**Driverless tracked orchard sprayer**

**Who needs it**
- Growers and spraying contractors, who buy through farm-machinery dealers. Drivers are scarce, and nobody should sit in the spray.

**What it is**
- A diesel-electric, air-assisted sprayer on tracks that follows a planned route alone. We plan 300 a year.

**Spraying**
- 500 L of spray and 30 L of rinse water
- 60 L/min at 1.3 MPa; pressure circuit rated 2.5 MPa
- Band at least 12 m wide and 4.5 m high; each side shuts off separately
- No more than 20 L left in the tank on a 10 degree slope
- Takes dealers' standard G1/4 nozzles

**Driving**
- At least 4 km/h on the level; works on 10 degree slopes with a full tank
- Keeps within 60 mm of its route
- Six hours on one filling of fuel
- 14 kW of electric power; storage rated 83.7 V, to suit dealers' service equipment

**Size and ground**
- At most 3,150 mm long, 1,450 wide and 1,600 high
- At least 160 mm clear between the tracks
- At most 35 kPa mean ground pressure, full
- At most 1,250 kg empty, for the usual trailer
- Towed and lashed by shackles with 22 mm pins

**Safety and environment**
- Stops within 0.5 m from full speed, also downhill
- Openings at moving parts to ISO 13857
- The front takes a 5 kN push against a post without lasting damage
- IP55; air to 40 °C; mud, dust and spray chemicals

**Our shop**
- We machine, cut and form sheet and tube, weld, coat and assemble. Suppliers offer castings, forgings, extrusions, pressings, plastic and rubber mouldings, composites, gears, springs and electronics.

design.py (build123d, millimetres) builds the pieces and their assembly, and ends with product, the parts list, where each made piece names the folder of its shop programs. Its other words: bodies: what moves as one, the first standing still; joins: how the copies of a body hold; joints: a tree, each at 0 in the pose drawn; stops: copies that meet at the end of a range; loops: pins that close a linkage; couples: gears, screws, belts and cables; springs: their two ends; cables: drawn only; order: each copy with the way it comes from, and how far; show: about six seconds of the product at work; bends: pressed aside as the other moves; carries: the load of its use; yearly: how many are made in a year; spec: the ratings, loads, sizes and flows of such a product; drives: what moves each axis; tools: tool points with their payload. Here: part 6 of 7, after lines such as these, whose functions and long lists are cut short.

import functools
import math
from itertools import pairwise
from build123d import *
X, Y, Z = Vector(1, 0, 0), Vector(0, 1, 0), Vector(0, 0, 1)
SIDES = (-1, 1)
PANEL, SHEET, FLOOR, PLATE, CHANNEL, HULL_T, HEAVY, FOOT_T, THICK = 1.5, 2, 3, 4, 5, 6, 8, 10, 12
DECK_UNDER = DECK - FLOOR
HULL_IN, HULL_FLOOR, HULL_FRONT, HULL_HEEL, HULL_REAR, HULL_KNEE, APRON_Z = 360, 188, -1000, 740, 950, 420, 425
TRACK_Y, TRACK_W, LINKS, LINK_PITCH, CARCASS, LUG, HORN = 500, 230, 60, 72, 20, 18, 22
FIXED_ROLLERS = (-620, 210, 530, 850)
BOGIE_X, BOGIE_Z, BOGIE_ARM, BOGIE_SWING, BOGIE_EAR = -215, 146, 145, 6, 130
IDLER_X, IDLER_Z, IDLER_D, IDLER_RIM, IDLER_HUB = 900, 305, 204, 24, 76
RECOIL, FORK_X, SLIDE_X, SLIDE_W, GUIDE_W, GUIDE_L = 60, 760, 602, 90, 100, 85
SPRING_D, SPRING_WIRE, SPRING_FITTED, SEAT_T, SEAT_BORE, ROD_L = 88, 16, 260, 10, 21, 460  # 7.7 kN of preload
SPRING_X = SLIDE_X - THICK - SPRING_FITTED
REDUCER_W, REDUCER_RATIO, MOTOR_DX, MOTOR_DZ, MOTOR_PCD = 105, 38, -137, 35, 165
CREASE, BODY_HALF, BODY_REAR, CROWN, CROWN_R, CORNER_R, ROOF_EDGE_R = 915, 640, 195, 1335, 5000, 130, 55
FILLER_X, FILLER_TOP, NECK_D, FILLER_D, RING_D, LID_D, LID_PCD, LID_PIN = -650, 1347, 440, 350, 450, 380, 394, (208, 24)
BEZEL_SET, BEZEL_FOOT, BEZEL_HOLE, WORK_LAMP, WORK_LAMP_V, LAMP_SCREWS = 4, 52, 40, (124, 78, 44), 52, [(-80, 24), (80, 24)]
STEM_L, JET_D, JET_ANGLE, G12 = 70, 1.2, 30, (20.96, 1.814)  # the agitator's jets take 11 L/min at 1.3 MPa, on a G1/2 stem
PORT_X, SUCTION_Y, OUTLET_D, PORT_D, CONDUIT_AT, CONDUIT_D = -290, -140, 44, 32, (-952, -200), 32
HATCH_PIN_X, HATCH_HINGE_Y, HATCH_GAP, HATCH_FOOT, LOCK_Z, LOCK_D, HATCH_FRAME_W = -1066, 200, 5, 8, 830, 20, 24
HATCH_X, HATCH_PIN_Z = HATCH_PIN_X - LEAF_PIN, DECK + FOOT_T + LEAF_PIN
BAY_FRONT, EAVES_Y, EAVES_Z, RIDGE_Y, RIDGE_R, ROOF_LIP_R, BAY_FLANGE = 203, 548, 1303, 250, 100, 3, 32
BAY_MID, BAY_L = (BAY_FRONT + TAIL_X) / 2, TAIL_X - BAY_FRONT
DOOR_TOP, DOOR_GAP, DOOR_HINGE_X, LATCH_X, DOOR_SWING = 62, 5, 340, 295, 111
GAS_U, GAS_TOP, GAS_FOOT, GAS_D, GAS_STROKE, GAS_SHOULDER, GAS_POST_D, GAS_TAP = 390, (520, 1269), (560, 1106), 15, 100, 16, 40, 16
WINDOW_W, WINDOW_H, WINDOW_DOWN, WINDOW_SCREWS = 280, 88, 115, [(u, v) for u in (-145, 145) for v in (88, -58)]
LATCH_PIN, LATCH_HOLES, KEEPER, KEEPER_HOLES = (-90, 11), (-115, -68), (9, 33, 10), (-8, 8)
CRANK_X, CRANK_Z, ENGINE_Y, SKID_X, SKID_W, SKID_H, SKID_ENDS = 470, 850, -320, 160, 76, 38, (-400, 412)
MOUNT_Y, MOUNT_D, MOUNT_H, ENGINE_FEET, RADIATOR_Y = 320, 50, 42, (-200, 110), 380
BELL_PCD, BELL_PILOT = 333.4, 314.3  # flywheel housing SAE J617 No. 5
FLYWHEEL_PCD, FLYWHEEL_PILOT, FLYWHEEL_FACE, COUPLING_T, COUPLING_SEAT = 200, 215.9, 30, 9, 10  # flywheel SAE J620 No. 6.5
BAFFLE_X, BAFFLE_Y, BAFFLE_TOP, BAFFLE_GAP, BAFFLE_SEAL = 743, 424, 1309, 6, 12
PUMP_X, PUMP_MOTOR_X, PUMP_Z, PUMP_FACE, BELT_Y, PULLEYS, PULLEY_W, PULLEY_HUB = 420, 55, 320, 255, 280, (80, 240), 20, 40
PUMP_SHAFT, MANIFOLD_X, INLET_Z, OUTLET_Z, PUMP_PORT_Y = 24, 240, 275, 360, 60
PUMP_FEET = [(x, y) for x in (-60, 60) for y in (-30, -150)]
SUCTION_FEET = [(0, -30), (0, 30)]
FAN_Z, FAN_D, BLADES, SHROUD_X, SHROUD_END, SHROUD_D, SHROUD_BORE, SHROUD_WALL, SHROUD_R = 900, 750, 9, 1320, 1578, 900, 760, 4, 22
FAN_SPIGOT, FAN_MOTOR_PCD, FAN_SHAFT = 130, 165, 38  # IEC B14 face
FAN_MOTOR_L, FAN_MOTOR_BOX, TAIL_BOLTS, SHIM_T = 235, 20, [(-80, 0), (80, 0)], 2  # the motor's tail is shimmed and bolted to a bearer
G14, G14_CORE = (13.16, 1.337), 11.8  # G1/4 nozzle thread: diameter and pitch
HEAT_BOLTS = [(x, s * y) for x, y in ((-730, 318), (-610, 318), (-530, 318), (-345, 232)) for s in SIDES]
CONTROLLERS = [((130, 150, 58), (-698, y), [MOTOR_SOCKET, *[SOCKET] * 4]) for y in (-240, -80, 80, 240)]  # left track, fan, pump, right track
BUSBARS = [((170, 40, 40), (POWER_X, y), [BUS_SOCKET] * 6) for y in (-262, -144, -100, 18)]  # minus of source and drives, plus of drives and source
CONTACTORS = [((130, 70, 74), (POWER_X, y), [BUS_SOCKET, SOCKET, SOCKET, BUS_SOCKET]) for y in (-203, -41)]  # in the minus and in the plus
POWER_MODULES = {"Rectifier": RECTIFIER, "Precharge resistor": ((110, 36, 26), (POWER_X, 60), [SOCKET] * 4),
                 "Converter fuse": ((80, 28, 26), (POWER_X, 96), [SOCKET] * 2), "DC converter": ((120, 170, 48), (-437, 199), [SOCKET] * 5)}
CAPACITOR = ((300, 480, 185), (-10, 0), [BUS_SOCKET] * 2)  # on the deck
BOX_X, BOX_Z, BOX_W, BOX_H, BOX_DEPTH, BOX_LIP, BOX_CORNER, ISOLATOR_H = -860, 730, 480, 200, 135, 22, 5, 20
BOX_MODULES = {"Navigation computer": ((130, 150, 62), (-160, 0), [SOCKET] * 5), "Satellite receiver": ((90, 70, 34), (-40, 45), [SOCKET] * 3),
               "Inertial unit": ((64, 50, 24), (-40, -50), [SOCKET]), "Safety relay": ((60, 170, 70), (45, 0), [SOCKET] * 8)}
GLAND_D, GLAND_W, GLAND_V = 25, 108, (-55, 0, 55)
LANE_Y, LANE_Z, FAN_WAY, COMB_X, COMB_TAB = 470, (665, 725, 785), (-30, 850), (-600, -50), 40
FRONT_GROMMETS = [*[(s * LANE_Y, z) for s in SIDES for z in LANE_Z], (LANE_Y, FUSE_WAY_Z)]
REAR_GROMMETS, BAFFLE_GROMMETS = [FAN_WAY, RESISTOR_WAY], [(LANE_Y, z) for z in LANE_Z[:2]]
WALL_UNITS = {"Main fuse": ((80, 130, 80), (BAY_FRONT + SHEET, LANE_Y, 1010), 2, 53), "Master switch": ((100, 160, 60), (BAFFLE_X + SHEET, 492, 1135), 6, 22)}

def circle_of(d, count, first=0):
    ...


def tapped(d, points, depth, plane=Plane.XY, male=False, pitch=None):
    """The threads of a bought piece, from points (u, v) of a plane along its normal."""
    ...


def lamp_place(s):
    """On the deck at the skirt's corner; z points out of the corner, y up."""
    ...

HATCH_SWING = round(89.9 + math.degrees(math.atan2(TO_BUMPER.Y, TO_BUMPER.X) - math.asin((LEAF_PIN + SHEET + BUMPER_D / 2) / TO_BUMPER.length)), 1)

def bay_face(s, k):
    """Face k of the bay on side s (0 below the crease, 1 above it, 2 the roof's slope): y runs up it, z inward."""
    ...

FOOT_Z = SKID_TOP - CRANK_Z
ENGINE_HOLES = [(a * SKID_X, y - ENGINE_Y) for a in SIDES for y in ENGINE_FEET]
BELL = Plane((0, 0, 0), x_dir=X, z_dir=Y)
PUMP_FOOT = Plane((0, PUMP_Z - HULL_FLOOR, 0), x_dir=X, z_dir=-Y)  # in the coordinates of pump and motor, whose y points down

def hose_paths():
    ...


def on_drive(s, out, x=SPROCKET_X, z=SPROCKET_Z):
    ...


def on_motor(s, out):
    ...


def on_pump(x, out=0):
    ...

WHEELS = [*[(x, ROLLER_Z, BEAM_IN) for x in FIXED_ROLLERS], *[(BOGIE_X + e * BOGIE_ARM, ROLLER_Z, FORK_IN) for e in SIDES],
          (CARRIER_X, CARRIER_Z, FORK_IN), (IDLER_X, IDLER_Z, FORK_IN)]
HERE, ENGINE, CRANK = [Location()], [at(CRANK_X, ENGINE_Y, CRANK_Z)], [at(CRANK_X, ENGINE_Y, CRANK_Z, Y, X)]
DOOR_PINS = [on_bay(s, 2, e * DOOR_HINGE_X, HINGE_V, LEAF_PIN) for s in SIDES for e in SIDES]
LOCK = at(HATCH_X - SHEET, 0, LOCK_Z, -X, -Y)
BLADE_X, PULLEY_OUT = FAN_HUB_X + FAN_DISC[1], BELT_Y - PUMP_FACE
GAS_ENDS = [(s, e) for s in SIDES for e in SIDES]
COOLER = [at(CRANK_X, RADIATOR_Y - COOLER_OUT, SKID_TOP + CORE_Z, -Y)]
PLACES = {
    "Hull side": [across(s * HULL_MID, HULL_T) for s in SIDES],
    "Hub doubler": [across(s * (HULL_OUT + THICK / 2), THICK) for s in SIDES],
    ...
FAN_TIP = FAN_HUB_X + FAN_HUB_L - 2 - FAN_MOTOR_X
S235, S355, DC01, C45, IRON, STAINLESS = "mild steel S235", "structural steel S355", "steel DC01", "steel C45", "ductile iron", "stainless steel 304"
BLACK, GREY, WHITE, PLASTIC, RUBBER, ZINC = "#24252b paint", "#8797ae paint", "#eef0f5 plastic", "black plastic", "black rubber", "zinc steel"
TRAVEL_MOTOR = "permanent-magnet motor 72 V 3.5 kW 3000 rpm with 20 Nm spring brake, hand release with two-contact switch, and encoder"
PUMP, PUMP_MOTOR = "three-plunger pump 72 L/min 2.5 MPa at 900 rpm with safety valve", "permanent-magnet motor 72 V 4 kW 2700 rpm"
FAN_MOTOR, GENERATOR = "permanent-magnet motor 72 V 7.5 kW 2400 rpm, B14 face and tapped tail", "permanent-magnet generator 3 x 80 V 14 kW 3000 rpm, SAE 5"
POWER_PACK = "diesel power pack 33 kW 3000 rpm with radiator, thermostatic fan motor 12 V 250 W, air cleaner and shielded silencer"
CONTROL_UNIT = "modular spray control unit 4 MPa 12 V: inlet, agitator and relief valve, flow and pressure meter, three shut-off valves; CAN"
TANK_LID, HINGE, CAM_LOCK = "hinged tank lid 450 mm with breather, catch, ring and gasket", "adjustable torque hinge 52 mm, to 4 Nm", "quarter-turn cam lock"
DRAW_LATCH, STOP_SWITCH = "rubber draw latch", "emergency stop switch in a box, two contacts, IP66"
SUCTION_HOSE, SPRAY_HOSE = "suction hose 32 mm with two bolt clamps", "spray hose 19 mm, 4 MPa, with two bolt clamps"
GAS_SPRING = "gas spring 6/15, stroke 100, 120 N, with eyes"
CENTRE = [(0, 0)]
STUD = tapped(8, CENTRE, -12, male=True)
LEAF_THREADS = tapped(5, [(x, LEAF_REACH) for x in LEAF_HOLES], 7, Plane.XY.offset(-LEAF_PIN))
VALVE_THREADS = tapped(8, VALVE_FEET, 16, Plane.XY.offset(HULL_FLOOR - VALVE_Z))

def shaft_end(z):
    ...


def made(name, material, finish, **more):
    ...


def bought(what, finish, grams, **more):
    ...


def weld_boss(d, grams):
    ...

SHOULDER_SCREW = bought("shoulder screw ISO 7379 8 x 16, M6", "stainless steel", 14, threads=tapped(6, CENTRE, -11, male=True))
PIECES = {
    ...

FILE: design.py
    "Travel brake": bought(TRAVEL_MOTOR, "#2b3340 paint", 2600),
    "Brake disc": bought(TRAVEL_MOTOR, "steel", 300),
    "Encoder": bought(TRAVEL_MOTOR, PLASTIC, 150),
    "Travel motor screw": {"bought": "ISO4762 M10x30"},
    # Pump, valves and hoses
    **made("Belly pan", S235, BLACK),
    **made("Pan rib", S235, BLACK),
    **made("Pan cross rib", S235, BLACK),
    "Pan bolt": {"bought": "ISO4017 M8x16"},
    "Pan nut": {"bought": "CLINCH M6"},
    "Slot washer": {"bought": "ISO7089 M8"},
    "Pump foot bolt": {"bought": "ISO4017 M8x16"},
    "Pump case": bought(PUMP, "#1f7fb8 paint", 7500, threads=tapped(8, PUMP_FEET, 16, PUMP_FOOT)),
    "Pump manifold": bought(PUMP, "brass", 6000, material="brass CW617N"),
    "Pump crank": bought(PUMP, "steel", 2500, threads=shaft_end(43)),  # it runs in oil; only the ceramic plungers are wet
    "Pump motor": bought(PUMP_MOTOR, "aluminium", 13000, threads=tapped(8, PUMP_FEET, 16, PUMP_FOOT)),
    "Pump rotor": bought(PUMP_MOTOR, "steel", 6000, threads=shaft_end(43)),
    **made("Motor pulley", C45, "blackened steel"),
    **made("Pump pulley", "cast iron", "blackened steel"),
    "Shaft washer": bought("shaft end washer 9 x 48 x 4", ZINC, 55),
    "Shaft bolt": {"bought": "ISO4017 M8x20"},
    "V-belt": bought("V-belt XPA 1250", RUBBER, 130, material="rubber CR"),
    **made("Belt guard", DC01, BLACK),
    "Belt guard nut": {"bought": "CLINCH M6"},
    "Belt guard screw": {"bought": "ISO4017 M6x10"},

    "Selector valve": bought("electric three-way ball valve DN32 with an off position, 12 V, CAN", PLASTIC, 1400, material="PP",
                             threads=tapped(8, SUCTION_FEET, 16, Plane.XY.offset(HULL_FLOOR - INLET_Z))),
    "Suction filter": bought("suction filter DN32, 50 mesh, 160 L/min, with drain cock", PLASTIC, 900, material="PP"),
    "Pressure filter": bought("pressure filter DN19, 80 mesh, 4 MPa, with drain cock", PLASTIC, 700, material="PA6-GF30"),
    "Filter screw": {"bought": "ISO4017 M6x16"},
    "Hose grommet": bought("grommet 36 x 3", RUBBER, 7, material="rubber EPDM"),
    "Large grommet": bought("grommet 50 x 3", RUBBER, 10, material="rubber EPDM"),
    "Valve inlet": bought(CONTROL_UNIT, PLASTIC, 400, material="PA6-GF30", threads=VALVE_THREADS),
    "Agitator valve": bought(CONTROL_UNIT, PLASTIC, 800, material="PA6-GF30"),
    "Relief valve": bought(CONTROL_UNIT, "#2f8a3c plastic", 1100, material="PA6-GF30"),
    "Spray valve": bought(CONTROL_UNIT, PLASTIC, 800, material="PA6-GF30", threads=VALVE_THREADS),
    "Flow meter": bought(CONTROL_UNIT, "#d8b020 plastic", 600, material="PA6-GF30"),
    "Valve end": bought(CONTROL_UNIT, PLASTIC, 80, material="PA6-GF30"),
    "Tank hose": bought(SUCTION_HOSE, RUBBER, 500, material="rubber EPDM"),
    "Filter hose": bought(SUCTION_HOSE, RUBBER, 900, material="rubber EPDM"),
    "Suction hose": bought(SUCTION_HOSE, RUBBER, 900, material="rubber EPDM"),
    "Pressure hose": bought(SPRAY_HOSE, RUBBER, 600, material="rubber EPDM"),
    "Valve hose": bought(SPRAY_HOSE, RUBBER, 850, material="rubber EPDM"),
    "Rinse feed hose": bought(SPRAY_HOSE, RUBBER, 1000, material="rubber EPDM"),
    "Agitator hose": bought(SPRAY_HOSE, RUBBER, 500, material="rubber EPDM"),
    "Return hose": bought(SPRAY_HOSE, RUBBER, 500, material="rubber EPDM"),
    "Rinse head hose": bought(SPRAY_HOSE, RUBBER, 500, material="rubber EPDM"),
    "Left spray hose": bought(SPRAY_HOSE, RUBBER, 1000, material="rubber EPDM"),
    "Right spray hose": bought(SPRAY_HOSE, RUBBER, 1000, material="rubber EPDM"),
    # Tank and skirt
    **made("Tank", "HDPE", WHITE),
    "Small insert": weld_boss(6, 7),
    "Insert": weld_boss(8, 14),
    "Large insert": weld_boss(10, 26),
    "Tank outlet": bought("spin-weld hose tail 32 mm", PLASTIC, 60, material="HDPE"),
    "Tank return": bought("spin-weld hose tail 19 mm", PLASTIC, 30, material="HDPE"),
    "Agitator": bought("tank fitting M32 x 1.5, 4 MPa, with hose tail 19 mm, check valve and G1/2 stem", "stainless steel", 380, material=STAINLESS,
                       threads=tapped(G12[0], CENTRE, 14, Plane.XY.offset(-STEM_L), male=True, pitch=G12[1])
                       + tapped(PORT_D, CENTRE, -20, Plane.XY.offset(16), male=True, pitch=1.5)),
    "Agitator gasket": bought("flat gasket 32 x 48 x 2.4, FKM", RUBBER, 4, material="rubber FKM"),
    "Agitator nut": bought("flanged back nut M32 x 1.5", "stainless steel", 70, material=STAINLESS, threads=tapped(PORT_D, CENTRE, 11, pitch=1.5)),
    "Agitator head": bought("venturi agitator G1/2, 4 MPa, four ceramic jets of 1.2 mm", PLASTIC, 150, material="PP-GF30",
                            threads=tapped(G12[0], CENTRE, -14, pitch=G12[1])),
    "Rinse head": bought("spin-weld rinse nozzle on a standpipe", PLASTIC, 130, material="HDPE"),
    "Level sensor": bought("ultrasonic level sensor 12 V, push-in", PLASTIC, 180, material="PP"),
    **made("Cable tube", "HDPE", PLASTIC),
    **made("Roof duct", "HDPE", WHITE),
    **made("Beacon duct", "HDPE", WHITE),
    "Strainer": bought("basket strainer 350 mm", PLASTIC, 500, material="PP"),
    "Lid ring": bought(TANK_LID, PLASTIC, 900, material="PP"),
    "Lid": bought(TANK_LID, "#7d2433 plastic", 1300, material="PP"),
    "Lid screw": {"bought": "ISO7380 M6x16"},
    "Beacon": bought("LED beacon 12 V 6 W, M8 stud", "#e0102c plastic", 350, threads=STUD),
    "Antenna": bought("RTK satellite antenna, M8 stud", WHITE, 400, threads=STUD),
    "Antenna nut": {"bought": "ISO7040 M8"},
    **made("Visor", "ASA", "#1c2333 plastic"),
    "Visor spacer": bought("spacer 6.6 x 16 x 45", "aluminium", 20),
    "Visor screw": {"bought": "ISO4762 M6x65"},
    "Lidar": bought("solid-state lidar 12 V 10 W, Ethernet, IP67", PLASTIC, 750),
    "Camera": bought("stereo camera 12 V 4 W, IP67", "#6d7486 paint", 380),
    "Camera screw": {"bought": "ISO4762 M6x100"},
    "Headlamp": bought("round LED headlamp 12 V 15 W, M8 stud", "#e8ecf2 plastic", 380, threads=STUD),
    **made("Skirt", "HDPE", WHITE),
    "Skirt strip": bought("white sponge weatherstrip 12 x 12 with push-in pins, EPDM", WHITE, 90, material="foam"),
    "Skirt bolt": {"bought": "ISO4017 M8x16"},
    **made("Cradle foot", S355, BLACK),
    **made("Cradle post", S235, BLACK),
    **made("End rib", S355, BLACK),
    **made("Middle rib", S355, BLACK),
    **made("Sump rib", S355, BLACK),
    **made("Nose arm", S355, BLACK),
    **made("Rim bar", S355, BLACK),
    **made("Tank rim", S355, BLACK),
    **made("Tank tray", DC01, BLACK),
    "Tank pad": bought("rubber washer 42 x 60 x 3", RUBBER, 5, material="rubber EPDM"),
    "Tank washer": bought("large washer 10.5 x 60 x 3", ZINC, 64),
    "Tank bolt": {"bought": "ISO4017 M10x20"},
    "Cradle bolt": {"bought": "ISO4017 M10x16"},
    # Nose
    **made("Hatch", DC01, BLACK),
    **made("Hatch frame", S355, BLACK),
    **made("Hinge block", "aluminium 6061-T6", BLACK),
    "Fixed leaf": bought(HINGE, GREY, 70, threads=LEAF_THREADS),
    "Moving leaf": bought(HINGE, GREY, 55, threads=LEAF_THREADS),
    "Hatch screw": {"bought": "ISO7380 M5x8"},
    "Hatch hinge screw": {"bought": "ISO7380 M5x20"},
    "Lock barrel": bought(CAM_LOCK, "chrome", 25, threads=tapped(LOCK_D, CENTRE, -10, male=True, pitch=1)),
    "Lock plug": bought(CAM_LOCK, "chrome", 15, threads=tapped(4, CENTRE, 9, Plane.XY.offset(-13))),
    "Lock cam": bought("offset cam for a cam lock", ZINC, 15),
    "Cam screw": {"bought": "ISO7380 M4x8"},
    "Lock nut": bought("back nut M20 x 1", ZINC, 8, threads=tapped(LOCK_D, CENTRE, 5, pitch=1)),
    **made("Lamp bezel", DC01, BLACK),
    "Work lamp": bought("LED work lamp 12 V 24 W, IP67", "#f0f0f0 plastic", 550, threads=tapped(6, LAMP_SCREWS, -10)),
    "Lamp screw": {"bought": "ISO7380 M6x10"},
    "Bezel nut": {"bought": "CLINCH M6"},
    "Bezel screw": {"bought": "ISO4017 M6x10"},
    "Radar": bought("77 GHz safety radar 12 V 3 W with two safe outputs, CAN, IP67", PLASTIC, 150),
    "Radar screw": {"bought": "ISO4762 M5x10"},
    # Engine bay
    **made("Front bulkhead", DC01, GREY),
    **made("Rear bulkhead", DC01, GREY),
    "Bulkhead screw": {"bought": "ISO4017 M6x10"},
    "Clinch nut": {"bought": "CLINCH M6"},
    "Panel screw": {"bought": "ISO7380 M6x10"},
    "Roof screw": {"bought": "ISO7380 M6x10"},
    **made("Bay roof", S355, "#dcdee2 paint"),  # its edges take the friction of the doors' hinges
    **made("Side panel", DC01, GREY),
    **made("Door", DC01, GREY),
    **made("Door ear", S235, GREY),
    "Gas spring": bought(GAS_SPRING, BLACK, 90),
    "Gas rod": bought(GAS_SPRING, "chrome", 45),
    "Ear screw": SHOULDER_SCREW,
    "Ear nut": {"bought": "ISO7040 M6"},
    **made("Gas post", "aluminium 6061-T6", "aluminium"),
    "Post screw": SHOULDER_SCREW,
    "Post bolt": {"bought": "ISO4017 M6x12"},
    **made("Grip pocket", DC01, BLACK),
    "Roof hinge screw": {"bought": "ISO7380 M5x8"},
    "Door hinge screw": {"bought": "ISO7380 M5x8"},
    "Latch": bought(DRAW_LATCH, BLACK, 70, threads=tapped(5, [(0, v) for v in LATCH_HOLES], 7)),
    "Latch hook": bought(DRAW_LATCH, RUBBER, 40, material="rubber EPDM"),
    "Latch screw": {"bought": "ISO7380 M5x8"},
    "Keeper": bought("keeper for a draw latch", BLACK, 20, threads=tapped(5, [(u, sum(KEEPER[:2]) / 2) for u in KEEPER_HOLES], 8)),
    "Keeper screw": {"bought": "ISO7380 M5x8"},
    **made("Rain hood", DC01, GREY),
    "Switch panel": bought("switch and display panel 12 V, IP65", "#141626 plastic", 900, threads=tapped(5, WINDOW_SCREWS, -8)),
    "Switch panel screw": {"bought": "ISO7380 M5x10"},
    "Stop box": bought(STOP_SWITCH, PLASTIC, 180, threads=tapped(5, [(0, -18), (0, 18)], 12) + tapped(8, CENTRE, 14, Plane((-8, 32, 36), z_dir=-Y))),
    "Stop button": bought(STOP_SWITCH, "#c8505f plastic", 40),
    "Stop box screw": {"bought": "ISO7380 M5x10"},
    "Radio aerial": bought("radio and 4G aerial, M8 stud", PLASTIC, 90, threads=STUD),
    "Wall grommet": bought("grommet 36 x 2", RUBBER, 6, material="rubber EPDM"),
    "Wall stud": {"bought": "STUD M6x16"},
    "Wall stud nut": {"bought": "ISO7040 M6"},
    **made("Radiator baffle", DC01, GREY),
    "Radiator seal": bought("self-adhesive sponge strip 15 x 12, EPDM", RUBBER, 50, material="foam"),
    "Baffle grommet": bought("grommet 36 x 2", RUBBER, 6, material="rubber EPDM"),
    "Baffle plug": bought("blind grommet 120 x 2", RUBBER, 45, material="rubber EPDM"),
    # Generator set, side tanks and battery
    **made("Engine skid", S235, BLACK),
    "Engine mount": bought("rubber mount 50 x 42, M10", RUBBER, 190, threads=tapped(10, CENTRE, 14) + tapped(10, CENTRE, -14, Plane.XY.offset(MOUNT_H))),
    "Skid bolt": {"bought": "ISO4017 M10x16"},
    "Mount bolt": {"bought": "ISO4017 M10x16"},
    "Engine bolt": {"bought": "ISO4017 M10x20"},
    "Engine": bought(POWER_PACK, "#2d4f8c paint", 92000,
                     threads=tapped(10, ENGINE_HOLES, 20, Plane.XY.offset(FOOT_Z)) + tapped(10, circle_of(BELL_PCD, 8, 22.5), 22, BELL)),
    "Crankshaft": bought(POWER_PACK, "steel", 28000, threads=tapped(8, circle_of(FLYWHEEL_PCD, 6), 16, Plane.XY.offset(FLYWHEEL_FACE))),
    "Coupling": bought("flexible flange coupling SAE 6.5, 240 Nm, keyed bore 40", "steel", 2400),
    "Coupling screw": {"bought": "ISO4762 M8x20"},
    "Radiator": bought(POWER_PACK, BLACK, 13000, threads=tapped(10, [(a * SKID_X, 0) for a in SIDES], 20)),
    "Radiator motor": bought(POWER_PACK, PLASTIC, 1900),
    "Radiator fan": bought(POWER_PACK, PLASTIC, 900),
    "Top hose": bought(POWER_PACK, RUBBER, 300),
    "Bottom hose": bought(POWER_PACK, RUBBER, 300),
    "Air cleaner": bought(POWER_PACK, PLASTIC, 2200),
    "Silencer": bought(POWER_PACK, "stainless steel", 6500),
    "Generator": bought(GENERATOR, "aluminium", 30000),
    "Generator rotor": bought(GENERATOR, "steel", 14000),
    "Generator screw": {"bought": "ISO4762 M10x30"},
    **made("Tailpipe", STAINLESS, "stainless steel"),
    "Pipe clamp": bought("exhaust sleeve clamp 45 x 70", "stainless steel", 190),
    "Rain cap": bought("exhaust rain cap 45 with clamp", "blackened steel", 110),
    **made("Fuel tank", "HDPE", PLASTIC),
    **made("Rinse tank", "HDPE", WHITE),
    "Filler cap": bought("spin-weld filler neck 50 mm with vented cap", PLASTIC, 70, material="HDPE"),
    "Fuel pick-up": bought("spin-weld fuel pick-up with return", PLASTIC, 40, material="HDPE"),
    "Rinse outlet": bought("spin-weld hose tail 19 mm", PLASTIC, 30, material="HDPE"),
    **made("Tank strap", DC01, BLACK),
    "Battery": bought("starter battery 12 V 60 Ah", PLASTIC, 15000),
    "Battery fuse": bought("battery pole clamp with 60 A fuse", "#b02020 plastic", 120),
    **made("Battery clamp", DC01, BLACK),
    "Strap screw": {"bought": "ISO4017 M6x10"},
    **made("Tank rail", DC01, BLACK),
    "Rail screw": {"bought": "ISO4017 M6x10"},
    # Fan and nozzles
    **made("Back plate", S235, GREY),
    "Fan bolt": {"bought": "ISO4017 M10x80"},
    "Fan nut": {"bought": "ISO7040 M10"},
    **made("Cone", DC01, GREY),
    "Cone screw": {"bought": "ISO4017 M8x20"},
    "Cone nut": {"bought": "ISO7040 M8"},
    "Fan motor": bought(FAN_MOTOR, "aluminium", 24000,
                        threads=tapped(10, circle_of(FAN_MOTOR_PCD, 4, 45), -18) + tapped(10, TAIL_BOLTS, 18, Plane.XY.offset(-FAN_MOTOR_L))),
    "Fan rotor": bought(FAN_MOTOR, "steel", 12000, threads=shaft_end(FAN_TIP)),
    "Fan motor bolt": {"bought": "ISO4017 M10x16"},
    "Motor shim": bought("laminated shim 11 x 20, peeled to the gap", "stainless steel", 3),
    "Bearer bolt": {"bought": "ISO4017 M10x110"},
    **made("Fan hub", "aluminium A356", "aluminium"),
    **made("Blade", "PA6-GF30", PLASTIC),
    "Blade sleeve": bought("compression limiter 6.4 x 9 x 4", "stainless steel", 1),
    **made("Blade ring", "aluminium 5052-H32", "aluminium"),
    "Blade screw": {"bought": "ISO4762 M6x20"},
    "Trim washer": {"bought": "ISO7089 M6"},
    "Trim screw": {"bought": "ISO4762 M6x12"},
    **made("Shroud", "HDPE", "#aab4c4 plastic"),
    **made("Stay", "aluminium 6061-T6", "aluminium"),
    **made("Stay spacer", S235, BLACK),
    "Stay screw": {"bought": "ISO4017 M8x20"},
    **made("Outlet guard", S355, BLACK),
    **made("Outlet blank", DC01, BLACK),
    **made("Guard", S355, BLACK),
    "Guard screw": {"bought": "ISO7380 M8x16"},
    "Rear safety edge": bought("self-adhesive safety edge 16 x 28, a ring of 880, 8k2", "#aab4c4 plastic", 900, material="rubber EPDM"),
    "Guard grommet": bought("grommet 18 x 3", RUBBER, 2, material="rubber EPDM"),
    "Plate grommet": bought("grommet 18 x 4", RUBBER, 2, material="rubber EPDM"),
    **made("Left nozzle arc", STAINLESS, "stainless steel"),
    **made("Right nozzle arc", STAINLESS, "stainless steel"),
    **made("Arc plug", STAINLESS, "stainless steel"),
    "Hose tail": bought("weld-on barbed hose tail 19 mm", "stainless steel", 38, material=STAINLESS),
    **made("Nozzle boss", STAINLESS, "stainless steel"),
    "Nozzle": bought("hollow-cone nozzle G1/4 with seal, ceramic tip and drip stop, 5 L/min", "brass", 110, material="brass CW617N",
                     threads=tapped(G14[0], CENTRE, -9, male=True, pitch=G14[1])),
    **made("Arc lug", STAINLESS, "stainless steel"),
    "Lug screw": {"bought": "ISO4017 M6x12"},
    "Lug nut": {"bought": "CLINCH M6"},
    # Electrics
    **made("Heat plate", "aluminium 6061-T6", "aluminium"),
    "Heat plate screw": {"bought": "ISO4762 M6x12"},
    "Heat sink": bought("heat sink 600 x 250, 0.025 K/W, with two fans 12 V 18 W, IP68", "aluminium", 7000),
    "Sink screw": {"bought": "ISO4762 M6x16"},
    "Motor controller": bought("motor controller 96 V 200 A peak, CAN, IP67", "aluminium", 1700),
    "DC converter": bought("DC converter 84 to 13.8 V, 600 W, with enable input, IP67", "aluminium", 1400),
    "Precharge resistor": bought("precharge resistor 47 ohm 100 W with relay, link sensing, coil driver and fused leads, IP67", "#c9a23a paint", 200),
    "Contactor": bought("main contactor 120 V 250 A with mirror contact, coil 12 V, IP67", PLASTIC, 600),
    "Busbar": bought("covered copper busbar 300 A 150 V, six sockets to 50 mm2 with caps, IP67", "#e8731a plastic", 420),
    "Main fuse": bought("lockable service disconnect with 250 A 125 V DC fuse, IP67", "#e8731a plastic", 900),
    "Master switch": bought("keyed battery master switch 12 V 250 A with fuses of 25, 25 and 5 A, IP67", "#b02020 plastic", 700),
    "Converter fuse": bought("fuse holder with 15 A 125 V DC fuse, IP67", "#b02020 plastic", 70),
    "Rectifier": bought("rectifier and step-down charger 76 V 200 A, current-limited from 0 V, with output fuse, brake chopper and insulation monitor, IP67",
                        "aluminium", 13000),
    "Power screw": {"bought": "ISO4762 M5x14"},
    "Capacitor pack": bought("supercapacitor pack 83.7 V 97 F, 31 cells with balancing, IP67", "#3c66a8 paint", 24000),
    "Braking resistor": bought("braking resistor 1.5 ohm 4 kW with thermal switch 90 C, IP65", "aluminium", 4800),
    **made("Resistor guard", DC01, GREY),
    "Guard stud": {"bought": "STUD M6x16"},
    "Guard stud nut": {"bought": "ISO7040 M6"},
    "Capacitor screw": {"bought": "ISO4762 M6x12"},
    "Deck grommet": bought("grommet 36 x 3", RUBBER, 7, material="rubber EPDM"),
    "Comb grommet": bought("grommet 36 x 3", RUBBER, 7, material="rubber EPDM"),
    "Earth screw": {"bought": "ISO4017 M6x10"},
    **made("Control box", DC01, GREY),
    **made("Box corner", S235, GREY),
    "Isolator": bought("rubber mount 25 x 20, M6", RUBBER, 25, threads=tapped(6, CENTRE, 8) + tapped(6, CENTRE, -8, Plane.XY.offset(ISOLATOR_H))),
    "Bonded seal": bought("bonded seal M6, steel and NBR", ZINC, 0.5),
    "Isolator screw": {"bought": "ISO4017 M6x10"},
    "Isolator bolt": {"bought": "ISO4017 M6x10"},
    "Navigation computer": bought("navigation computer 12 V 25 W, fanless, CAN and Ethernet", BLACK, 1100),
    "Satellite receiver": bought("dual-antenna RTK receiver with radio and 4G, 12 V 4 W", "#3c66a8 paint", 250),
    "Inertial unit": bought("inertial unit 12 V 1 W, CAN", "#d07020 paint", 80),
    "Safety relay": bought("two-channel safety relay 12 V with contactor feedback, for stop buttons, two edges, two radars and two brake releases",
                           "#d8b020 plastic", 400),
    "Box stud": {"bought": "STUD M4x14"},
    "Box nut": {"bought": "ISO10511 M4"},
    **made("Output board", "FR4", "green"),
    "Board stud": {"bought": "STUD M3x16"},
    "Board spacer": bought("spacer 3.2 x 6 x 6", "aluminium", 0.4),
    "Board nut": {"bought": "ISO10511 M3"},
    "Earth stud": {"bought": "STUD M6x12"},
    "Earth nut": {"bought": "ISO7040 M6"},
    "Gland": bought("cable gland M25 with multi-hole seal", PLASTIC, 20, threads=tapped(GLAND_D, CENTRE, -9, male=True, pitch=1.5)),
    "Gland nut": bought("back nut M25 x 1.5", PLASTIC, 4, threads=tapped(GLAND_D, CENTRE, 5, pitch=1.5)),
    **made("Box gasket", "foam", RUBBER),
    "Lip nut": {"bought": "CLINCH M4"},
    "Lid spacer": bought("spacer 4.5 x 9 x 2", "stainless steel", 1),
    **made("Box lid", DC01, GREY),
    "Box lid screw": {"bought": "ISO4762 M4x8"},
}


def every(*names):
    return [f"{name}-{k + 1}" for name in names for k in range(len(PLACES[name]))]


def share(k, of, *names):
    """Of each of these pieces, the k-th of so many equal shares of its copies."""
    return [copy for name in names for copies_of in [every(name)] for copy in copies_of[k * len(copies_of) // of:(k + 1) * len(copies_of) // of]]


def half(k, *names):
    return share(k, 2, *names)


def place_of(copy):
    name, _, number = copy.rpartition("-")
    return PLACES[name][int(number) - 1]


def joined(how, these, those):
    """Each of these to the one of those at the same share of the list."""
    many = max(len(these), len(those))
    return [[these[k * len(these) // many], those[k * len(those) // many], how] for k in range(many)]


def put(these, way=None, travel=60):
    """Steps that bring these copies from one way, or each along its own z."""
    ways = {}
    for copy in these:
        ways.setdefault(tuple(round(v, 4) + 0 for v in way or Plane(place_of(copy)).z_dir), []).append(copy)
    return [{"put": some, "from": list(up), "travel": travel} for up, some in ways.items()]


def each(these, way=None, travel=60):
    return [step for copy in these for step in put([copy], way, travel)]


def from_under(these, z, *way):
    """Bolts that come in under the deck at height z, and then go up."""
    return [{"put": these, "path": [[0, 0, z - DECK_UNDER], *way]}]


def first(these):
    return [{"put": these}]


def group(name, steps, way, travel):
    return [{"group": name, "steps": steps}, {"put": ["@" + name], "from": list(way), "travel": travel}]


def hinge(name, on, place, axis, **more):
    return {"name": name, "type": "hinge", "on": on, "moves": name, "at": list(place), "axis": list(axis), **more}


def wheel(k, n):
    """Wheel n of side k: its body, its axle, its sleeves, and the shares of its rings, seals and bolts."""
    body = half(k, "Roller", "Idler")[n]
    axle = half(k, "Long axle", "Short axle")[n]
    sleeves = half(k, "Long sleeve", "Short sleeve")[2 * n:2 * n + 2]
    return body, axle, sleeves, *(share(k * len(WHEELS) + n, 2 * len(WHEELS), name)
                                  for name in ("Wheel bearing inner ring", "Wheel bearing outer ring", "Wheel seal", "Axle bolt"))


def wheel_group(k, n, way, travel):
    body, axle, sleeves, inners, outers, seals, _ = wheel(k, n)
    steps = first([body]) + put([inners[0], outers[0]]) + put([axle], Y, 200) + put([inners[1], outers[1]], travel=80) + put(seals) + put(sleeves)
    return group(f"wheel {k * len(WHEELS) + n + 1}", steps, way, travel)


WHEEL_NAMES = ["roller 1", "roller 4", "roller 5", "roller 6", "roller 2", "roller 3", "carrier roller", "idler"]
bodies, joints, joins, stops, couples, springs, drives, bends, loops = {"frame": []}, [], [], [], [], [], [], [], []

for k, (side, s) in enumerate(zip(("left", "right"), SIDES)):
    sprocket, motor, bogie, fork, door = (f"{side} {name}" for name in ("sprocket", "motor", "bogie", "fork", "door"))
    track, beam = half(k, "Track")[0], f"{side.title()} track beam-1"
    bodies[sprocket] = half(k, "Sprocket", "Sprocket bolt", "Sprocket shaft", "Drive key", "Hub bearing cone", "Hub nut", "Reducer output")
    bodies[motor] = half(k, "Travel rotor", "Brake disc", "Reducer input")
    bodies[bogie] = half(k, "Rocker", "Pivot tube", "Pivot bush", "Pivot seal", "Thrust washer", "Grease nipple")
    bodies[fork] = half(k, "Slide", "Slide end", "Fork base", "Fork arm", "Fork shoe", "Wear plate", "Wear plate screw")
    bodies[door] = half(k, "Door", "Door ear", "Ear screw", "Ear nut", "Grip pocket", "Door hinge screw", "Keeper", "Keeper screw") + share(k, 3, "Moving leaf")
    latches = {f"{side} latch {n + 1}": 0 for n in range(2)}
    joints += [hinge(sprocket, "frame", on_drive(s, 0).position, -Y), hinge(motor, "frame", on_motor(s, 0).position, -Y),
               hinge(bogie, "frame", (BOGIE_X, s * TRACK_Y, BOGIE_Z), Y, range=[-BOGIE_SWING, BOGIE_SWING], holds_by="load"),
               {"name": fork, "type": "slide", "on": "frame", "moves": fork, "at": [IDLER_X, s * TRACK_Y, IDLER_Z], "axis": [-1, 0, 0], "range": [0, RECOIL]},
               hinge(door, "frame", DOOR_PINS[2 * k].position, X * s, range=[0, DOOR_SWING], after={name: 90 for name in latches},
                     holds_by=[f"Fixed leaf-{2 * k + 1}", f"Moving leaf-{2 * k + 1}"])]
    for name, base, hook in zip(latches, half(k, "Latch"), half(k, "Latch hook")):
        bodies[name] = [hook]
        joints.append(hinge(name, "frame", (place_of(base) * Pos(0, *LATCH_PIN)).position, X * -s, range=[0, 120], holds_by=[base, hook]))
    for n, (tube, piston) in enumerate(zip(half(k, "Gas spring"), half(k, "Gas rod"))):
        spring, stem, top = f"{side} gas spring {n + 1}", f"{side} gas rod {n + 1}", Plane(place_of(tube))
        bodies.update({spring: [tube], stem: [piston]})
        joints += [hinge(spring, door, top.origin, X * s),
                   {"name": stem, "type": "slide", "on": spring, "moves": stem, "at": list(top.origin), "axis": list(top.z_dir), "range": [0, GAS_STROKE]}]
        loops.append({"between": [stem, "frame"], "at": list(place_of(piston).position), "axis": list(X)})
        stops.append({"joint": door, "at": DOOR_SWING, "between": [piston, tube]})
    for n, name in enumerate(WHEEL_NAMES):
        body, axle, sleeves, inners, outers, seals, bolts = wheel(k, n)
        on = {4: bogie, 5: bogie, 7: fork}.get(n, "frame")
        bodies[f"{side} {name}"] = [body, *outers, *seals]
        bodies[on] += [axle, *sleeves, *inners, *bolts]
        joints.append(hinge(f"{side} {name}", on, place_of(body).position, -Y))
        joins += joined("press", outers + seals, [body])
        couples.append({"follows": f"{side} {name}", "drive": sprocket, "between": [body, *half(k, "Sprocket")],
                        "belt": track})
        bends += [[track, body]] * (on != "frame")
    couples.append({"follows": motor, "drive": sprocket, "ratio": -REDUCER_RATIO, "between": half(k, "Reducer input", "Reducer output"), "unit": True})
    drives.append({"joint": sprocket, "by": half(k, "Travel motor", "Travel rotor"), "rated": 390, "peak": 1000, "speed": 474, "brake": True})
    springs.append({"copy": half(k, "Recoil spring")[0], "from": ["frame", [SPRING_X, s * TRACK_Y, IDLER_Z]],
                    "to": [fork, [SPRING_X + SPRING_FITTED, s * TRACK_Y, IDLER_Z]]})
    stops += [{"joint": fork, "at": 0, "between": half(k, "Slide end", "Stop nut")}, {"joint": fork, "at": RECOIL, "between": half(k, "Fork base", "Guide")},
              *[{"joint": bogie, "at": e * BOGIE_SWING, "between": [half(k, "Rocker")[0], beam]} for e in SIDES]]
    hull = half(k, "Hull side")
    joins += joined("weld", every("Axle tube", "Deck tube", "Hull front", "Hull wall", "Hull rear", "Deck") + half(k, "Fan post", "Drive strut"), hull)
    joins += joined("weld", every("Drive tube", "Drive floor") + half(k, "Hub doubler"), hull)
    joins += joined("weld", every("Axle tube") + half(k, "Beam rib", "Drive strut", "Carrier plate", "Anchor plate", "Guide foot"), [beam])
    joins += joined("weld", every("Deck tube", "Deck") + half(k, "Corner tube"), half(k, "Sill"))

bodies.update({
    "fan": every("Fan rotor", "Fan hub", "Blade", "Blade sleeve", "Blade ring", "Blade screw", "Trim washer", "Trim screw") + ["Shaft washer-3", "Shaft bolt-3"],
    "pump motor": every("Pump rotor", "Motor pulley") + ["Shaft washer-1", "Shaft bolt-1"],
    "pump": every("Pump crank", "Pump pulley") + ["Shaft washer-2", "Shaft bolt-2"],
    "engine": every("Crankshaft", "Coupling", "Coupling screw", "Generator rotor"),
    "radiator fan": every("Radiator fan"),
    "lid": every("Lid"),
    "hatch": every("Hatch", "Hatch screw", "Lock barrel", "Lock nut") + share(2, 3, "Moving leaf"),
    "hatch lock": every("Lock plug", "Lock cam", "Cam screw")})
joints += [
    hinge("fan", "frame", (BLADE_X, 0, FAN_Z), X), hinge("pump motor", "frame", on_pump(PUMP_MOTOR_X).position, Y),
    hinge("pump", "frame", on_pump(PUMP_X).position, Y),
    hinge("engine", "frame", CRANK[0].position, Y), hinge("radiator fan", "frame", COOLER[0].position, Y),
    hinge("lid", "frame", (FILLER_X + LID_PIN[0], 0, FILLER_TOP + LID_PIN[1]), Y, range=[0, 150], holds_by="hand"),  # its catch keeps it shut
    hinge("hatch", "frame", (HATCH_PIN_X, 0, HATCH_PIN_Z), -Y, range=[0, HATCH_SWING], after={"hatch lock": 90}, holds_by=["Fixed leaf-5", "Moving leaf-5"]),
    hinge("hatch lock", "hatch", LOCK.position, X, range=[0, 90], holds_by=["Lock barrel-1", "Lock plug-1"])]
stops.append({"joint": "hatch", "at": HATCH_SWING, "between": ["Hatch-1", "Bumper-1"]})
couples.append({"follows": "pump", "drive": "pump motor", "between": ["Pump pulley-1", "Motor pulley-1"], "belt": "V-belt-1"})
drives += [{"joint": "fan", "by": ["Fan motor-1", "Fan rotor-1"], "rated": 30, "peak": 60, "speed": 14400},
           {"joint": "pump motor", "by": ["Pump motor-1", "Pump rotor-1"], "rated": 14, "peak": 35, "speed": 16200},
           {"joint": "engine", "by": ["Engine-1", "Crankshaft-1"], "rated": 105, "peak": 115, "speed": 18000},
           {"joint": "radiator fan", "by": ["Radiator motor-1", "Radiator fan-1"], "rated": 0.7, "peak": 1.5, "speed": 15000}]

ARCS = every("Left nozzle arc", "Right nozzle arc")
for how, these, those in [
        ("weld", "Corner tube", "Nose tube"), ("weld", "Nose tube", "Deck"), ("weld", "Carrier plate", "Anchor plate"), ("weld", "Guide", "Guide foot"),
        ("weld", "Bumper plate", "Bumper"), ("weld", "Bumper arm", "Bumper"), ("weld", "Bumper arm", "Bumper plate"), ("glue", "Safety edge", "Bumper"),
        ("weld", "Rocker", "Pivot tube"), ("press", "Pivot bush", "Pivot tube"), ("weld", "Slide end", "Slide"),
        ("weld", "Fork base", "Slide"), ("weld", "Fork arm", "Fork base"), ("weld", "Fork shoe", "Fork arm"), ("press", "Pivot seal", "Pivot tube"),
        ("press", "Hub bearing cup", "Hub housing"), ("press", "Hub seal", "Hub housing"),
        ("press", "Hub bearing cone", "Sprocket shaft"),
        ("weld", "Cradle post", "Cradle foot"), ("glue", "Grip pocket", "Door"), ("weld", "Door ear", "Door"),
        ("weld", "Tank tray", "Tank rim"), ("weld", "Rim bar", "Tank rim"), ("weld", "End rib", "Tank rim"),
        ("weld", "Middle rib", "Tank tray"), ("weld", "Sump rib", "Tank tray"), ("weld", "Middle rib", "Tank rim"), ("weld", "Sump rib", "Tank rim"),
        ("weld", "Motor bearer", "Fan post"), ("weld", "Bearer sleeve", "Motor bearer"), ("weld", "Hose hanger", "Deck"),
        ("snap", "Hanger grommet", "Hose hanger"), ("press", "Belt guard nut", "Belt guard"), ("press", "Guard stud", "Rear bulkhead"),
        ("glue", "Rear safety edge", "Guard"), ("snap", "Plate grommet", "Back plate"),
        ("weld", "Small insert", "Tank"), ("weld", "Large insert", "Tank"), ("snap", "Skirt strip", "Skirt"),
        ("snap", "Level sensor", "Tank"), ("rests", "Strainer", "Lid ring"), ("snap", "Hull plug", "Hull side"),
        ("press", "Tube plug", "Bumper"),
        ("weld", "Pan lug", "Axle tube"), ("weld", "Pan rib", "Belly pan"), ("weld", "Cable comb", "Deck"),
        ("weld", "Pan cross rib", "Belly pan"), ("weld", "Pan rib", "Pan cross rib"),
        ("weld", "Hatch frame", "Deck"), ("snap", "Comb grommet", "Cable comb"),
        ("weld", "Bumper stay", "Corner tube"), ("press", "Pan nut", "Belly pan"), ("press", "Wall nut", "Hull wall"),
        ("press", "Rear nut", "Hull rear"), ("press", "Deck nut", "Deck"),
        ("press", "Bezel nut", "Lamp bezel"), ("press", "Lug nut", "Back plate"), ("press", "Lip nut", "Control box"),
        ("press", "Box stud", "Control box"), ("press", "Board stud", "Control box"), ("press", "Earth stud", "Control box"),
        ("snap", "Hose grommet", "Hull rear"), ("clamp", "Battery fuse", "Battery"),
        ("weld", "Tank outlet", "Tank"), ("weld", "Tank return", "Tank"), ("weld", "Rinse head", "Tank"),
        ("weld", "Cable tube", "Tank"), ("weld", "Roof duct", "Tank"), ("weld", "Beacon duct", "Tank"),  # spin welds; tube and ducts by hot air
        ("weld", "Fuel pick-up", "Fuel tank"), ("weld", "Rinse outlet", "Rinse tank"), ("snap", "Deck grommet", "Deck"),
        ("glue", "Box gasket", "Box lid"), ("clamp", "Pipe clamp", "Tailpipe"), ("clamp", "Pipe clamp", "Silencer"), ("weld", "Post sleeve", "Fan post"),
        ("weld", "Stay spacer", "Outlet guard"), ("weld", "Outlet blank", "Outlet guard"), ("weld", "Box corner", "Control box"),
        ("clamp", "Rain cap", "Tailpipe"), ("glue", "Radiator seal", "Radiator baffle"), ("snap", "Baffle grommet", "Radiator baffle"),
        ("snap", "Baffle plug", "Radiator baffle")]:
    joins += joined(how, every(these), every(those))
joins += [
    *joined("weld", every("Fan post"), every("Deck tube")[-1:]), *joined("weld", ["Axle tube-1", "Deck tube-2"], every("Hull wall")),
    *joined("press", every("Radar nut"), every("Hull front", "Guard")), *joined("snap", every("Large grommet"), 2 * every("Hull rear") + every("Deck")),
    *joined("snap", every("Guard grommet"), every("Outlet guard", "Guard")),
    *[join for k in range(2) for join in joined("weld", half(k, "Cradle post"), ["End rib-1", *every("Sump rib"), "End rib-2"])],
    *[join for others in (["End rib-1"], every("Rim bar"), every("Tank rim")) for join in joined("weld", every("Nose arm"), others)],
    *[join for bar in every("Rim bar") for join in joined("weld", every("End rib", "Middle rib", "Sump rib"), [bar])],
    *joined("weld", every("Insert")[:4], every("Tank")), *joined("weld", every("Insert")[4:], every("Skirt")),
    *joined("weld", every("Filler cap"), every("Fuel tank", "Rinse tank")),
    *[join for name in ("Nozzle boss", "Arc plug", "Hose tail", "Arc lug") for join in joined("weld", every(name), ARCS)],  # TIG, purged and pickled
    *joined("snap", every("Wall grommet"), len(FRONT_GROMMETS) * every("Front bulkhead") + len(REAR_GROMMETS) * every("Rear bulkhead")),
    *joined("press", every("Wall stud"), every("Front bulkhead", "Front bulkhead", "Radiator baffle", "Rear bulkhead"))]
CLINCH_NUTS = {wall: [nut for nut in every("Clinch nut") if (place_of(nut).position.X > BAY_MID) == rear]
               for rear, wall in enumerate(every("Front bulkhead", "Rear bulkhead"))}
joins += [[nut, wall, "press"] for wall, nuts in CLINCH_NUTS.items() for nut in nuts]
HOSE_ENDS = [("Tank outlet-1", "Selector valve-1"), ("Selector valve-1", "Suction filter-1"), ("Suction filter-1", "Pump manifold-1"),
             ("Pump manifold-1", "Pressure filter-1"), ("Pressure filter-1", "Valve inlet-1"), ("Rinse outlet-1", "Selector valve-1"),
             ("Agitator valve-1", "Agitator-1"), ("Relief valve-1", "Tank return-1"), ("Spray valve-1", "Rinse head-1"),
             ("Spray valve-2", "Hose tail-1"), ("Spray valve-3", "Hose tail-2")]
joins += [[hose, end, "clamp"] for hose, ends in zip(every(*hose_paths()), HOSE_ENDS) for end in ends]

# Order of assembly: the frame is welded first, and coated
order = first(["Hull side-1"])
for wall, nuts in (("Hull front", half(0, "Radar nut")), ("Hull wall", every("Wall nut")), ("Hull rear", every("Rear nut"))):
    order += group(wall.lower(), first(every(wall)) + put(nuts, travel=20), Y, 50)
order += put(every("Drive tube"), Y, 50) + put(["Hull side-2"], Y) + put(every("Axle tube", "Drive floor"), -Z) + put(every("Pan lug"), -Z)
order += put(every("Deck tube"), Z, 100) + put(half(0, "Hub doubler"), -Y) + put(half(1, "Hub doubler"), Y)
for k, s in enumerate(SIDES):
    beam = first([every("Left track beam", "Right track beam")[k]]) + put(half(k, "Beam rib"), -Z, 180) + put(half(k, "Anchor plate", "Guide foot"), Z)
    beam += put(half(k, "Guide"), Z) + put(half(k, "Carrier plate"), Z, 200)
    order += group(f"beam {k + 1}", beam, Y * s, 300) + put(half(k, "Drive strut"), Y * s, 300)
    order += put(half(k, "Sill"), Y * s) + put(half(k, "Corner tube"), Z, 100) + put(half(k, "Bumper stay"), -X)
    order += group(f"post {k + 1}", first(half(k, "Fan post")) + put(half(k, "Post sleeve"), travel=80), X, 100)
order += put(every("Nose tube"), -X) + group("deck", first(every("Deck")) + put(every("Deck nut")), Z, 600) + put(every("Cable comb", "Hatch frame"), Z)
order += put(every("Hose hanger"), -Z) + group("bearer", first(every("Motor bearer")) + put(every("Bearer sleeve"), travel=80), X, 100)

for k, s in enumerate(SIDES):  # running gear and final drive
    out, bolts = Y * s, [put(wheel(k, n)[-1], travel=35) for n in range(len(WHEELS))]
    for n in range(len(FIXED_ROLLERS)):
        order += wheel_group(k, n, -Z, 200) + bolts[n]
    rockers = half(k, "Rocker")
    bogie = first(half(k, "Pivot tube")) + put(rockers[:1], -Y) + put(rockers[1:], Y) + put(half(k, "Pivot bush"))
    bogie += put(half(k, "Pivot seal", "Grease nipple")) + put(half(k, "Pivot pin"), Y, 200) + put(half(k, "Thrust washer"))
    for n in (4, 5):
        bogie += wheel_group(k, n, -Z, 200) + bolts[n]
    order += group(f"bogie {k + 1}", bogie, -Z, 250) + put(half(k, "Pivot bolt"))
    fork = first(half(k, "Slide")) + put(half(k, "Slide end"), -X) + put(half(k, "Fork base"), X) + put(half(k, "Fork arm"), Z, 100)
    fork += put(half(k, "Fork shoe"), -Z) + put(half(k, "Wear plate"), -Z) + put(half(k, "Wear plate screw"))
    fork += group(f"rod {k + 1}", first(half(k, "Tension rod")) + put(half(k, "Stop nut")), X, 850)
    fork += put(half(k, "Recoil spring"), -X, 420) + each(half(k, "Spring seat", "Preload nut", "Tension nut"), -X, 130)
    order += group(f"fork {k + 1}", fork, X, 1000) + [{"put": half(k, "Counter nut"), "path": [[-60, 0, 0], [0, 0, 200]]}]
    order += wheel_group(k, 7, X, 300) + bolts[7] + wheel_group(k, 6, Z, 100) + bolts[6] + put(half(k, "Hull plug"), travel=20)
    gearmotor = first(half(k, "Reducer", "Reducer output", "Reducer input"))
    gearmotor += put(half(k, "Travel motor", "Travel rotor", "Travel brake", "Brake disc", "Encoder"), -out)
    gearmotor += put(half(k, "Travel motor screw"))
    cups, cones = half(k, "Hub bearing cup"), half(k, "Hub bearing cone")
    hub = first(half(k, "Hub housing")) + put([cups[1], cones[1]]) + put(half(k, "Hub seal"))
    hub += put(half(k, "Sprocket shaft"), out, 250) + put([cups[0], cones[0]], travel=160)
    hub += put(half(k, "Hub nut"), travel=140) + put(half(k, "Drive key"))
    order += group(f"gearmotor {k + 1}", gearmotor, -X, 450) + group(f"hub {k + 1}", hub, out, 400) + put(half(k, "Hub bolt"))
    order += put(half(k, "Sprocket"), out, 150) + put(half(k, "Sprocket bolt"))

bumper = first(every("Bumper")) + put(every("Bumper plate"), X, 200) + put(every("Bumper arm"), -Z) + put(every("Safety edge"), -X, 200)
bumper += put(every("Tube plug"), X, 30)
order += put(half(0, "Radar")) + put(half(0, "Radar screw")) + group("bumper", bumper, -X, 400) + put(every("Bumper bolt", "Stay bolt"))
order += [{"put": [nut], "path": [list(Plane(place_of(nut)).z_dir * 14), [0, 0, -60]]} for nut in every("Stay nut")]
order += [{"put": [nut], "path": [list(Plane(place_of(nut)).z_dir * 150), [0, 0, -102], [-300, 0, 0]]} for nut in every("Bumper nut")]

order += put(every("Hose grommet")[:-1] + every("Large grommet"), travel=250) + put(every("Hose grommet")[-1:], travel=20)
order += put(every("Suction filter", "Pressure filter"), X, 250) + put(every("Filter screw"), travel=250)
order += put(every("Deck grommet", "Hinge block", "Earth screw"), Z) + put(every("Comb grommet", "Hanger grommet"), travel=20)
hatch = first(every("Hatch")) + put(every("Lock barrel", "Lock plug")) + put(every("Lock nut"))
hatch += put(share(2, 3, "Fixed leaf", "Moving leaf"), X) + put(every("Hatch screw"))
order += group("hatch", hatch, -X, 150) + each(every("Hatch hinge screw"), travel=30)
order += put(every("Lock cam"), X) + put(every("Cam screw"))

order += group("heat plate", first(every("Heat plate")) + put(every("Heat sink"), -Z) + put(every("Sink screw")), Z, 350)
for k, (x, _) in enumerate(HEAT_BOLTS[::2]):  # they come up ahead of the hull's wall, or behind it
    order += from_under(share(k, 4, "Heat plate screw"), 480, *[[HEAT_BOLTS[2][0] - x, 0, 0]] * (k in (0, 2)), [0, 0, -480])
order += put(every("Motor controller", "Busbar", "Contactor", *POWER_MODULES, "Capacitor pack"), travel=160)
order += put(every("Power screw", "Capacitor screw"))
box = first(every("Control box")) + put(every("Box corner"), -X, 150)
box += put(every("Box stud", "Board stud", "Lip nut"), X) + put(every("Earth stud"), -X, 150) + put(every("Earth nut"))
box += put(every("Isolator"), -Z) + each(every("Bonded seal", "Isolator screw"), travel=30) + put(every("Gland")) + put(every("Gland nut"), travel=20)
box += put(every(*BOX_MODULES, "Board spacer"), travel=150) + put(every("Output board"), travel=150) + put(every("Box nut", "Board nut"), travel=150)
box += put(every("Lid spacer")) + group("box lid", first(every("Box lid")) + put(every("Box gasket"), X), -X, 60) + put(every("Box lid screw"))
order += group("control box", box, Z, 300) + from_under(every("Isolator bolt"), 408, [-400, 0, 0])

THROUGH_FILLER = [[0, 0, 160], [FILLER_X - PORT_X, 0, 0], [0, 0, 500]]

tank = first(every("Tank")) + put(every("Small insert", "Large insert") + every("Insert")[:4]) + put(every("Tank outlet", "Tank return"), travel=100)
tank += put(every("Rinse head"), travel=470) + [{"group": "agitator", "steps": first(every("Agitator")) + put(every("Agitator gasket"), travel=80)}]
tank += [{"put": ["@agitator"], "path": THROUGH_FILLER}] + put(every("Agitator nut")) + [{"put": every("Agitator head"), "path": THROUGH_FILLER}]
tank += put(every("Cable tube"), -Z, 170) + put(every("Roof duct", "Beacon duct", "Level sensor", "Beacon") + ["Antenna-1"])
tank += put(every("Lid ring")) + put(every("Lid screw")) + put(every("Strainer"), Z, 250) + put(every("Lid"))
tank += put(every("Visor spacer", "Headlamp", "Camera"), travel=220) + put(every("Camera screw"), travel=130) + put(every("Visor"), -X, 200)
tank += put(every("Lidar"), travel=160) + put(every("Visor screw"), travel=200)
cradle = first(every("Tank rim")) + put(every("Tank tray"), Z, 100) + put(every("End rib", "Middle rib", "Sump rib"), -Z, 100)
cradle += each(every("Rim bar"), -Z) + put(every("Nose arm"), -Z, 100) + put(every("Cradle post"), -Z) + put(every("Cradle foot"), -Z)
tank += group("cradle", cradle, -Z, 200) + put(every("Tank pad")) + put(every("Tank washer")) + put(every("Tank bolt"))
order += group("tank", tank, Z, 400) + [step for k, s in enumerate(SIDES) for step in from_under(half(k, "Cradle bolt"), 500, [0, s * 300, 0])]

order += put(every("Tank rail"), travel=800) + put(every("Rail screw"), travel=800)
baffle = first(every("Radiator baffle")) + put(share(2, 4, "Wall stud"), -X) + put(every("Radiator seal", "Baffle grommet", "Baffle plug"))
front = put(half(0, "Wall stud"), -X) + put(every("Stop box", "Stop button"), -X) + put(every("Stop box screw")) + put(every("Radio aerial"))
front += put(every("Main fuse")) + group("baffle", baffle, X, 60) + put(half(0, "Wall stud nut"))
rear = put(share(3, 4, "Wall stud"), -X) + put(every("Braking resistor")) + put(share(3, 4, "Wall stud nut"))
rear += put(every("Guard stud"), -X) + put(every("Resistor guard"), X) + put(every("Guard stud nut"))
for k, (wall, nuts) in enumerate(CLINCH_NUTS.items()):
    posts = put(every("Gas post")[k::2]) + put(every("Post bolt")[k::2])
    grommets = [] if k else every("Wall grommet")[:len(FRONT_GROMMETS)]
    order += group(wall.lower()[:-2], first([wall]) + put(nuts, travel=20) + put(grommets) + posts + (front, rear)[k], Z, 750)
order += [{"put": every("Bulkhead screw"), "path": [[0, 0, 30], [100, 0, 0], [0, 0, 800]]}] + put(every("Wall grommet")[len(FRONT_GROMMETS):], travel=20)

rotor = first(every("Fan hub")) + put(every("Blade")) + put(every("Blade sleeve")) + put(every("Blade ring")) + put(every("Blade screw"))
rotor += put(every("Trim washer")) + put(every("Trim screw"))  # the blades are a set, matched to 1 g; the rotor is balanced on an arbor with a half key
cone = first(every("Cone")) + put(every("Fan motor", "Fan rotor"), -X, 360) + put(every("Fan motor bolt", "Motor shim"))
fan = first(every("Back plate")) + put(every("Lug nut", "Plate grommet")) + group("cone", cone, X, 60) + put(every("Cone screw")) + put(every("Cone nut"))
for k, arc in enumerate(ARCS):
    nozzles = first([arc]) + put(half(k, "Arc plug", "Hose tail", "Nozzle boss")) + put(half(k, "Arc lug"), -X) + put(half(k, "Nozzle"))
    fan += group(f"arc {k + 1}", nozzles, X, 450) + put(half(k, "Lug screw"))
fan += put(every("Stay")) + put(every("Stay screw"))
order += group("fan", fan, X, 150) + [{"put": every("Fan bolt", "Bearer bolt"), "path": [[-160, 0, 0], [0, 0, 700]]}] + put(every("Fan nut"), travel=30)
outlet = first(every("Outlet guard")) + put(every("Stay spacer"), -X) + put(every("Outlet blank"), -Z) + put(["Guard grommet-1"])
order += group("outlet guard", outlet, X, 460)
order += group("rotor", rotor, X, 200) + put(["Shaft washer-3"]) + put(["Shaft bolt-3"])
guard = first(every("Guard")) + put(half(1, "Radar nut", "Guard grommet") + every("Rear safety edge"))
guard += put(half(1, "Radar"), -X) + put(half(1, "Radar screw"))
order += put(every("Shroud"), travel=300) + group("guard", guard, X, 60) + put(every("Guard screw"))

order += each(every("Battery", "Battery fuse"), travel=800)
order += group("fuel tank", first(every("Fuel tank")) + put(["Filler cap-1", "Fuel pick-up-1"], travel=400), Z, 800)
order += group("rinse tank", first(every("Rinse tank")) + put(["Filler cap-2", "Rinse outlet-1"]), Z, 800)
order += put(every("Battery clamp", "Tank strap"), travel=800) + put(every("Strap screw"), travel=800)
order += put(every("Master switch"), travel=80) + put(share(2, 4, "Wall stud nut"), travel=80)

power = first(every("Engine", "Crankshaft", "Radiator", "Radiator motor", "Radiator fan", "Top hose", "Bottom hose", "Air cleaner", "Silencer"))
power += put(every("Pipe clamp"), X, 80) + put(every("Tailpipe"), X, 80) + put(every("Coupling"), -Y) + put(every("Coupling screw"))
power += put(every("Generator", "Generator rotor"), -Y, 150) + put(every("Generator screw"))
for k in range(2):
    power += group(f"skid {k + 1}", first(half(k, "Engine skid")) + put(half(k, "Engine mount"), -Z) + put(half(k, "Skid bolt")), -Z, 60)
order += group("generator set", power + put(every("Engine bolt")), Z, 800) + from_under(every("Mount bolt"), 500, [70, 0, 0], [0, 0, -450])

pump = first(every("Belly pan")) + put(every("Pan nut", "Pan cross rib"), Z) + put(every("Pan rib"), Z)
pump += put(every("Pump case", "Pump manifold", "Pump crank"), Z)
pump += put(every("Pump motor", "Pump rotor"), Z) + put(every("Selector valve"))
pump += each(["Valve inlet-1", "Agitator valve-1", "Relief valve-1", "Spray valve-1", "Flow meter-1", *every("Spray valve")[1:], "Valve end-1"], Z, 120)
pump += put(every("Slot washer")) + put(every("Pump foot bolt"))
pump += put(every("Motor pulley", "Pump pulley"), travel=42) + put(every("Shaft washer")[:2])
pump += put(every("Shaft bolt")[:2]) + [{"put": every("V-belt"), "in_place": "wound"}]
pump += group("belt guard", first(every("Belt guard")) + put(every("Belt guard nut"), travel=20), Z, 300) + put(every("Belt guard screw"))
order += group("pump set", pump, -Z, 300) + put(every("Pan bolt"))
# The hoses are clamped on the sump from the open sides, on valves, pump and rinse tank through the three service openings, and at the tail from outside
order += [{"put": [hose], "in_place": "threaded"} for hose in every(*hose_paths())]
FROM_NOSE = [[-85, 0, 0], [0, 0, -520]]  # up through the open floor, and on to the hull's wall
order += [{"put": share(0, 3, name), "path": FROM_NOSE} for name in ("Service cover", "Cover screw")]
order += [step for k in (1, 2) for name in ("Service cover", "Cover screw") for step in put(share(k, 3, name), travel=80)]

skirt = first(every("Skirt")) + put(every("Insert")[4:]) + put(every("Skirt strip"), Z)
order += group("skirt", skirt, -X, 1400)  # it slides off to bare the sump and the electrics
for k, s in enumerate(SIDES):
    out = Plane(lamp_place(s)).z_dir
    lamp = first(half(k, "Lamp bezel")) + put(half(k, "Bezel nut")) + put(half(k, "Work lamp"), -out) + put(half(k, "Lamp screw"))
    order += group(f"lamp {k + 1}", lamp, out, 150) + from_under(half(k, "Skirt bolt", "Bezel screw"), 500, [0, s * 300, 0])

top = first(every("Bay roof")) + put(["Antenna-2"]) + put(every("Antenna nut"))
for k, s in enumerate(SIDES):
    door = first(half(k, "Door")) + put(half(k, "Door ear"), Vector(0, -s, -1).normalized())
    door += put(half(k, "Grip pocket", "Keeper") + share(k, 3, "Fixed leaf", "Moving leaf")) + put(half(k, "Keeper screw", "Door hinge screw"))
    for spring, piston in zip(half(k, "Gas spring"), half(k, "Gas rod")):
        door += put([spring, piston], Y * -s)
    door += put(half(k, "Ear screw")) + put(half(k, "Ear nut"))
    top += group(f"door {k + 1}", door, -bay_face(s, 2).z_dir, 100) + put(half(k, "Roof hinge screw"))
order += group("roof", top, Z, 450) + put(every("Roof screw", "Rain cap"))
order += [{"put": [screw], "path": [[-30 * e, 0, 0], [0, 0, -270], [0, 200 * s, 0]]} for screw, (s, e) in zip(every("Post screw"), GAS_ENDS)]
for k, s in enumerate(SIDES):
    panel = first(half(k, "Side panel")) + put(half(k, "Latch", "Latch hook", "Rain hood"))
    panel += put(half(k, "Latch screw")) + put(half(k, "Switch panel"), bay_face(s, 0).z_dir)
    order += group(f"side panel {k + 1}", panel + put(half(k, "Switch panel screw")), -bay_face(s, 0).z_dir, 100) + put(half(k, "Panel screw"))
order += [{"put": [track], "in_place": "wound"} for track in every("Track")]

# ---------------------------------------------------------------- Harness
# It is tied every 300 to combs, cradle and hull, and parts at plugs behind the skirt and the panels

ORANGE, RED, CABLE_BEND = "#e8731a plastic", "#c0281e plastic", 3.4  # bends, in diameters
MODULES = {"Motor controller": CONTROLLERS[0], "Busbar": BUSBARS[0], "Contactor": CONTACTORS[0], "Capacitor pack": CAPACITOR, **POWER_MODULES, **BOX_MODULES}
MOTOR, PLUS, MINUS, SIGNAL, SENSOR = range(5)  # a controller's terminals
SOURCE_MINUS, DRIVE_MINUS, DRIVE_PLUS, SOURCE_PLUS = range(4)  # the busbars
POLE_IN, COIL, MIRROR, POLE_OUT = range(4)  # a contactor's terminals
LINK, EDGES, BUTTONS, FUEL, RADAR_INPUTS, RELEASES, CHANNEL_A, CHANNEL_B = range(8)  # the safety relay's
LOW, MID, HIGH = LANE_Z
SLOTS = [(0, 0), *circle_of(12, 6, 15)]  # in a gland's seal
GAP_X, BEHIND_WALL, BEFORE_TANKS = (BODY_REAR + BAY_FRONT) / 2, BAY_FRONT + 28, 725
BEHIND_BAFFLE = BAFFLE_X + SHEET + WALL_UNITS["Master switch"][3]
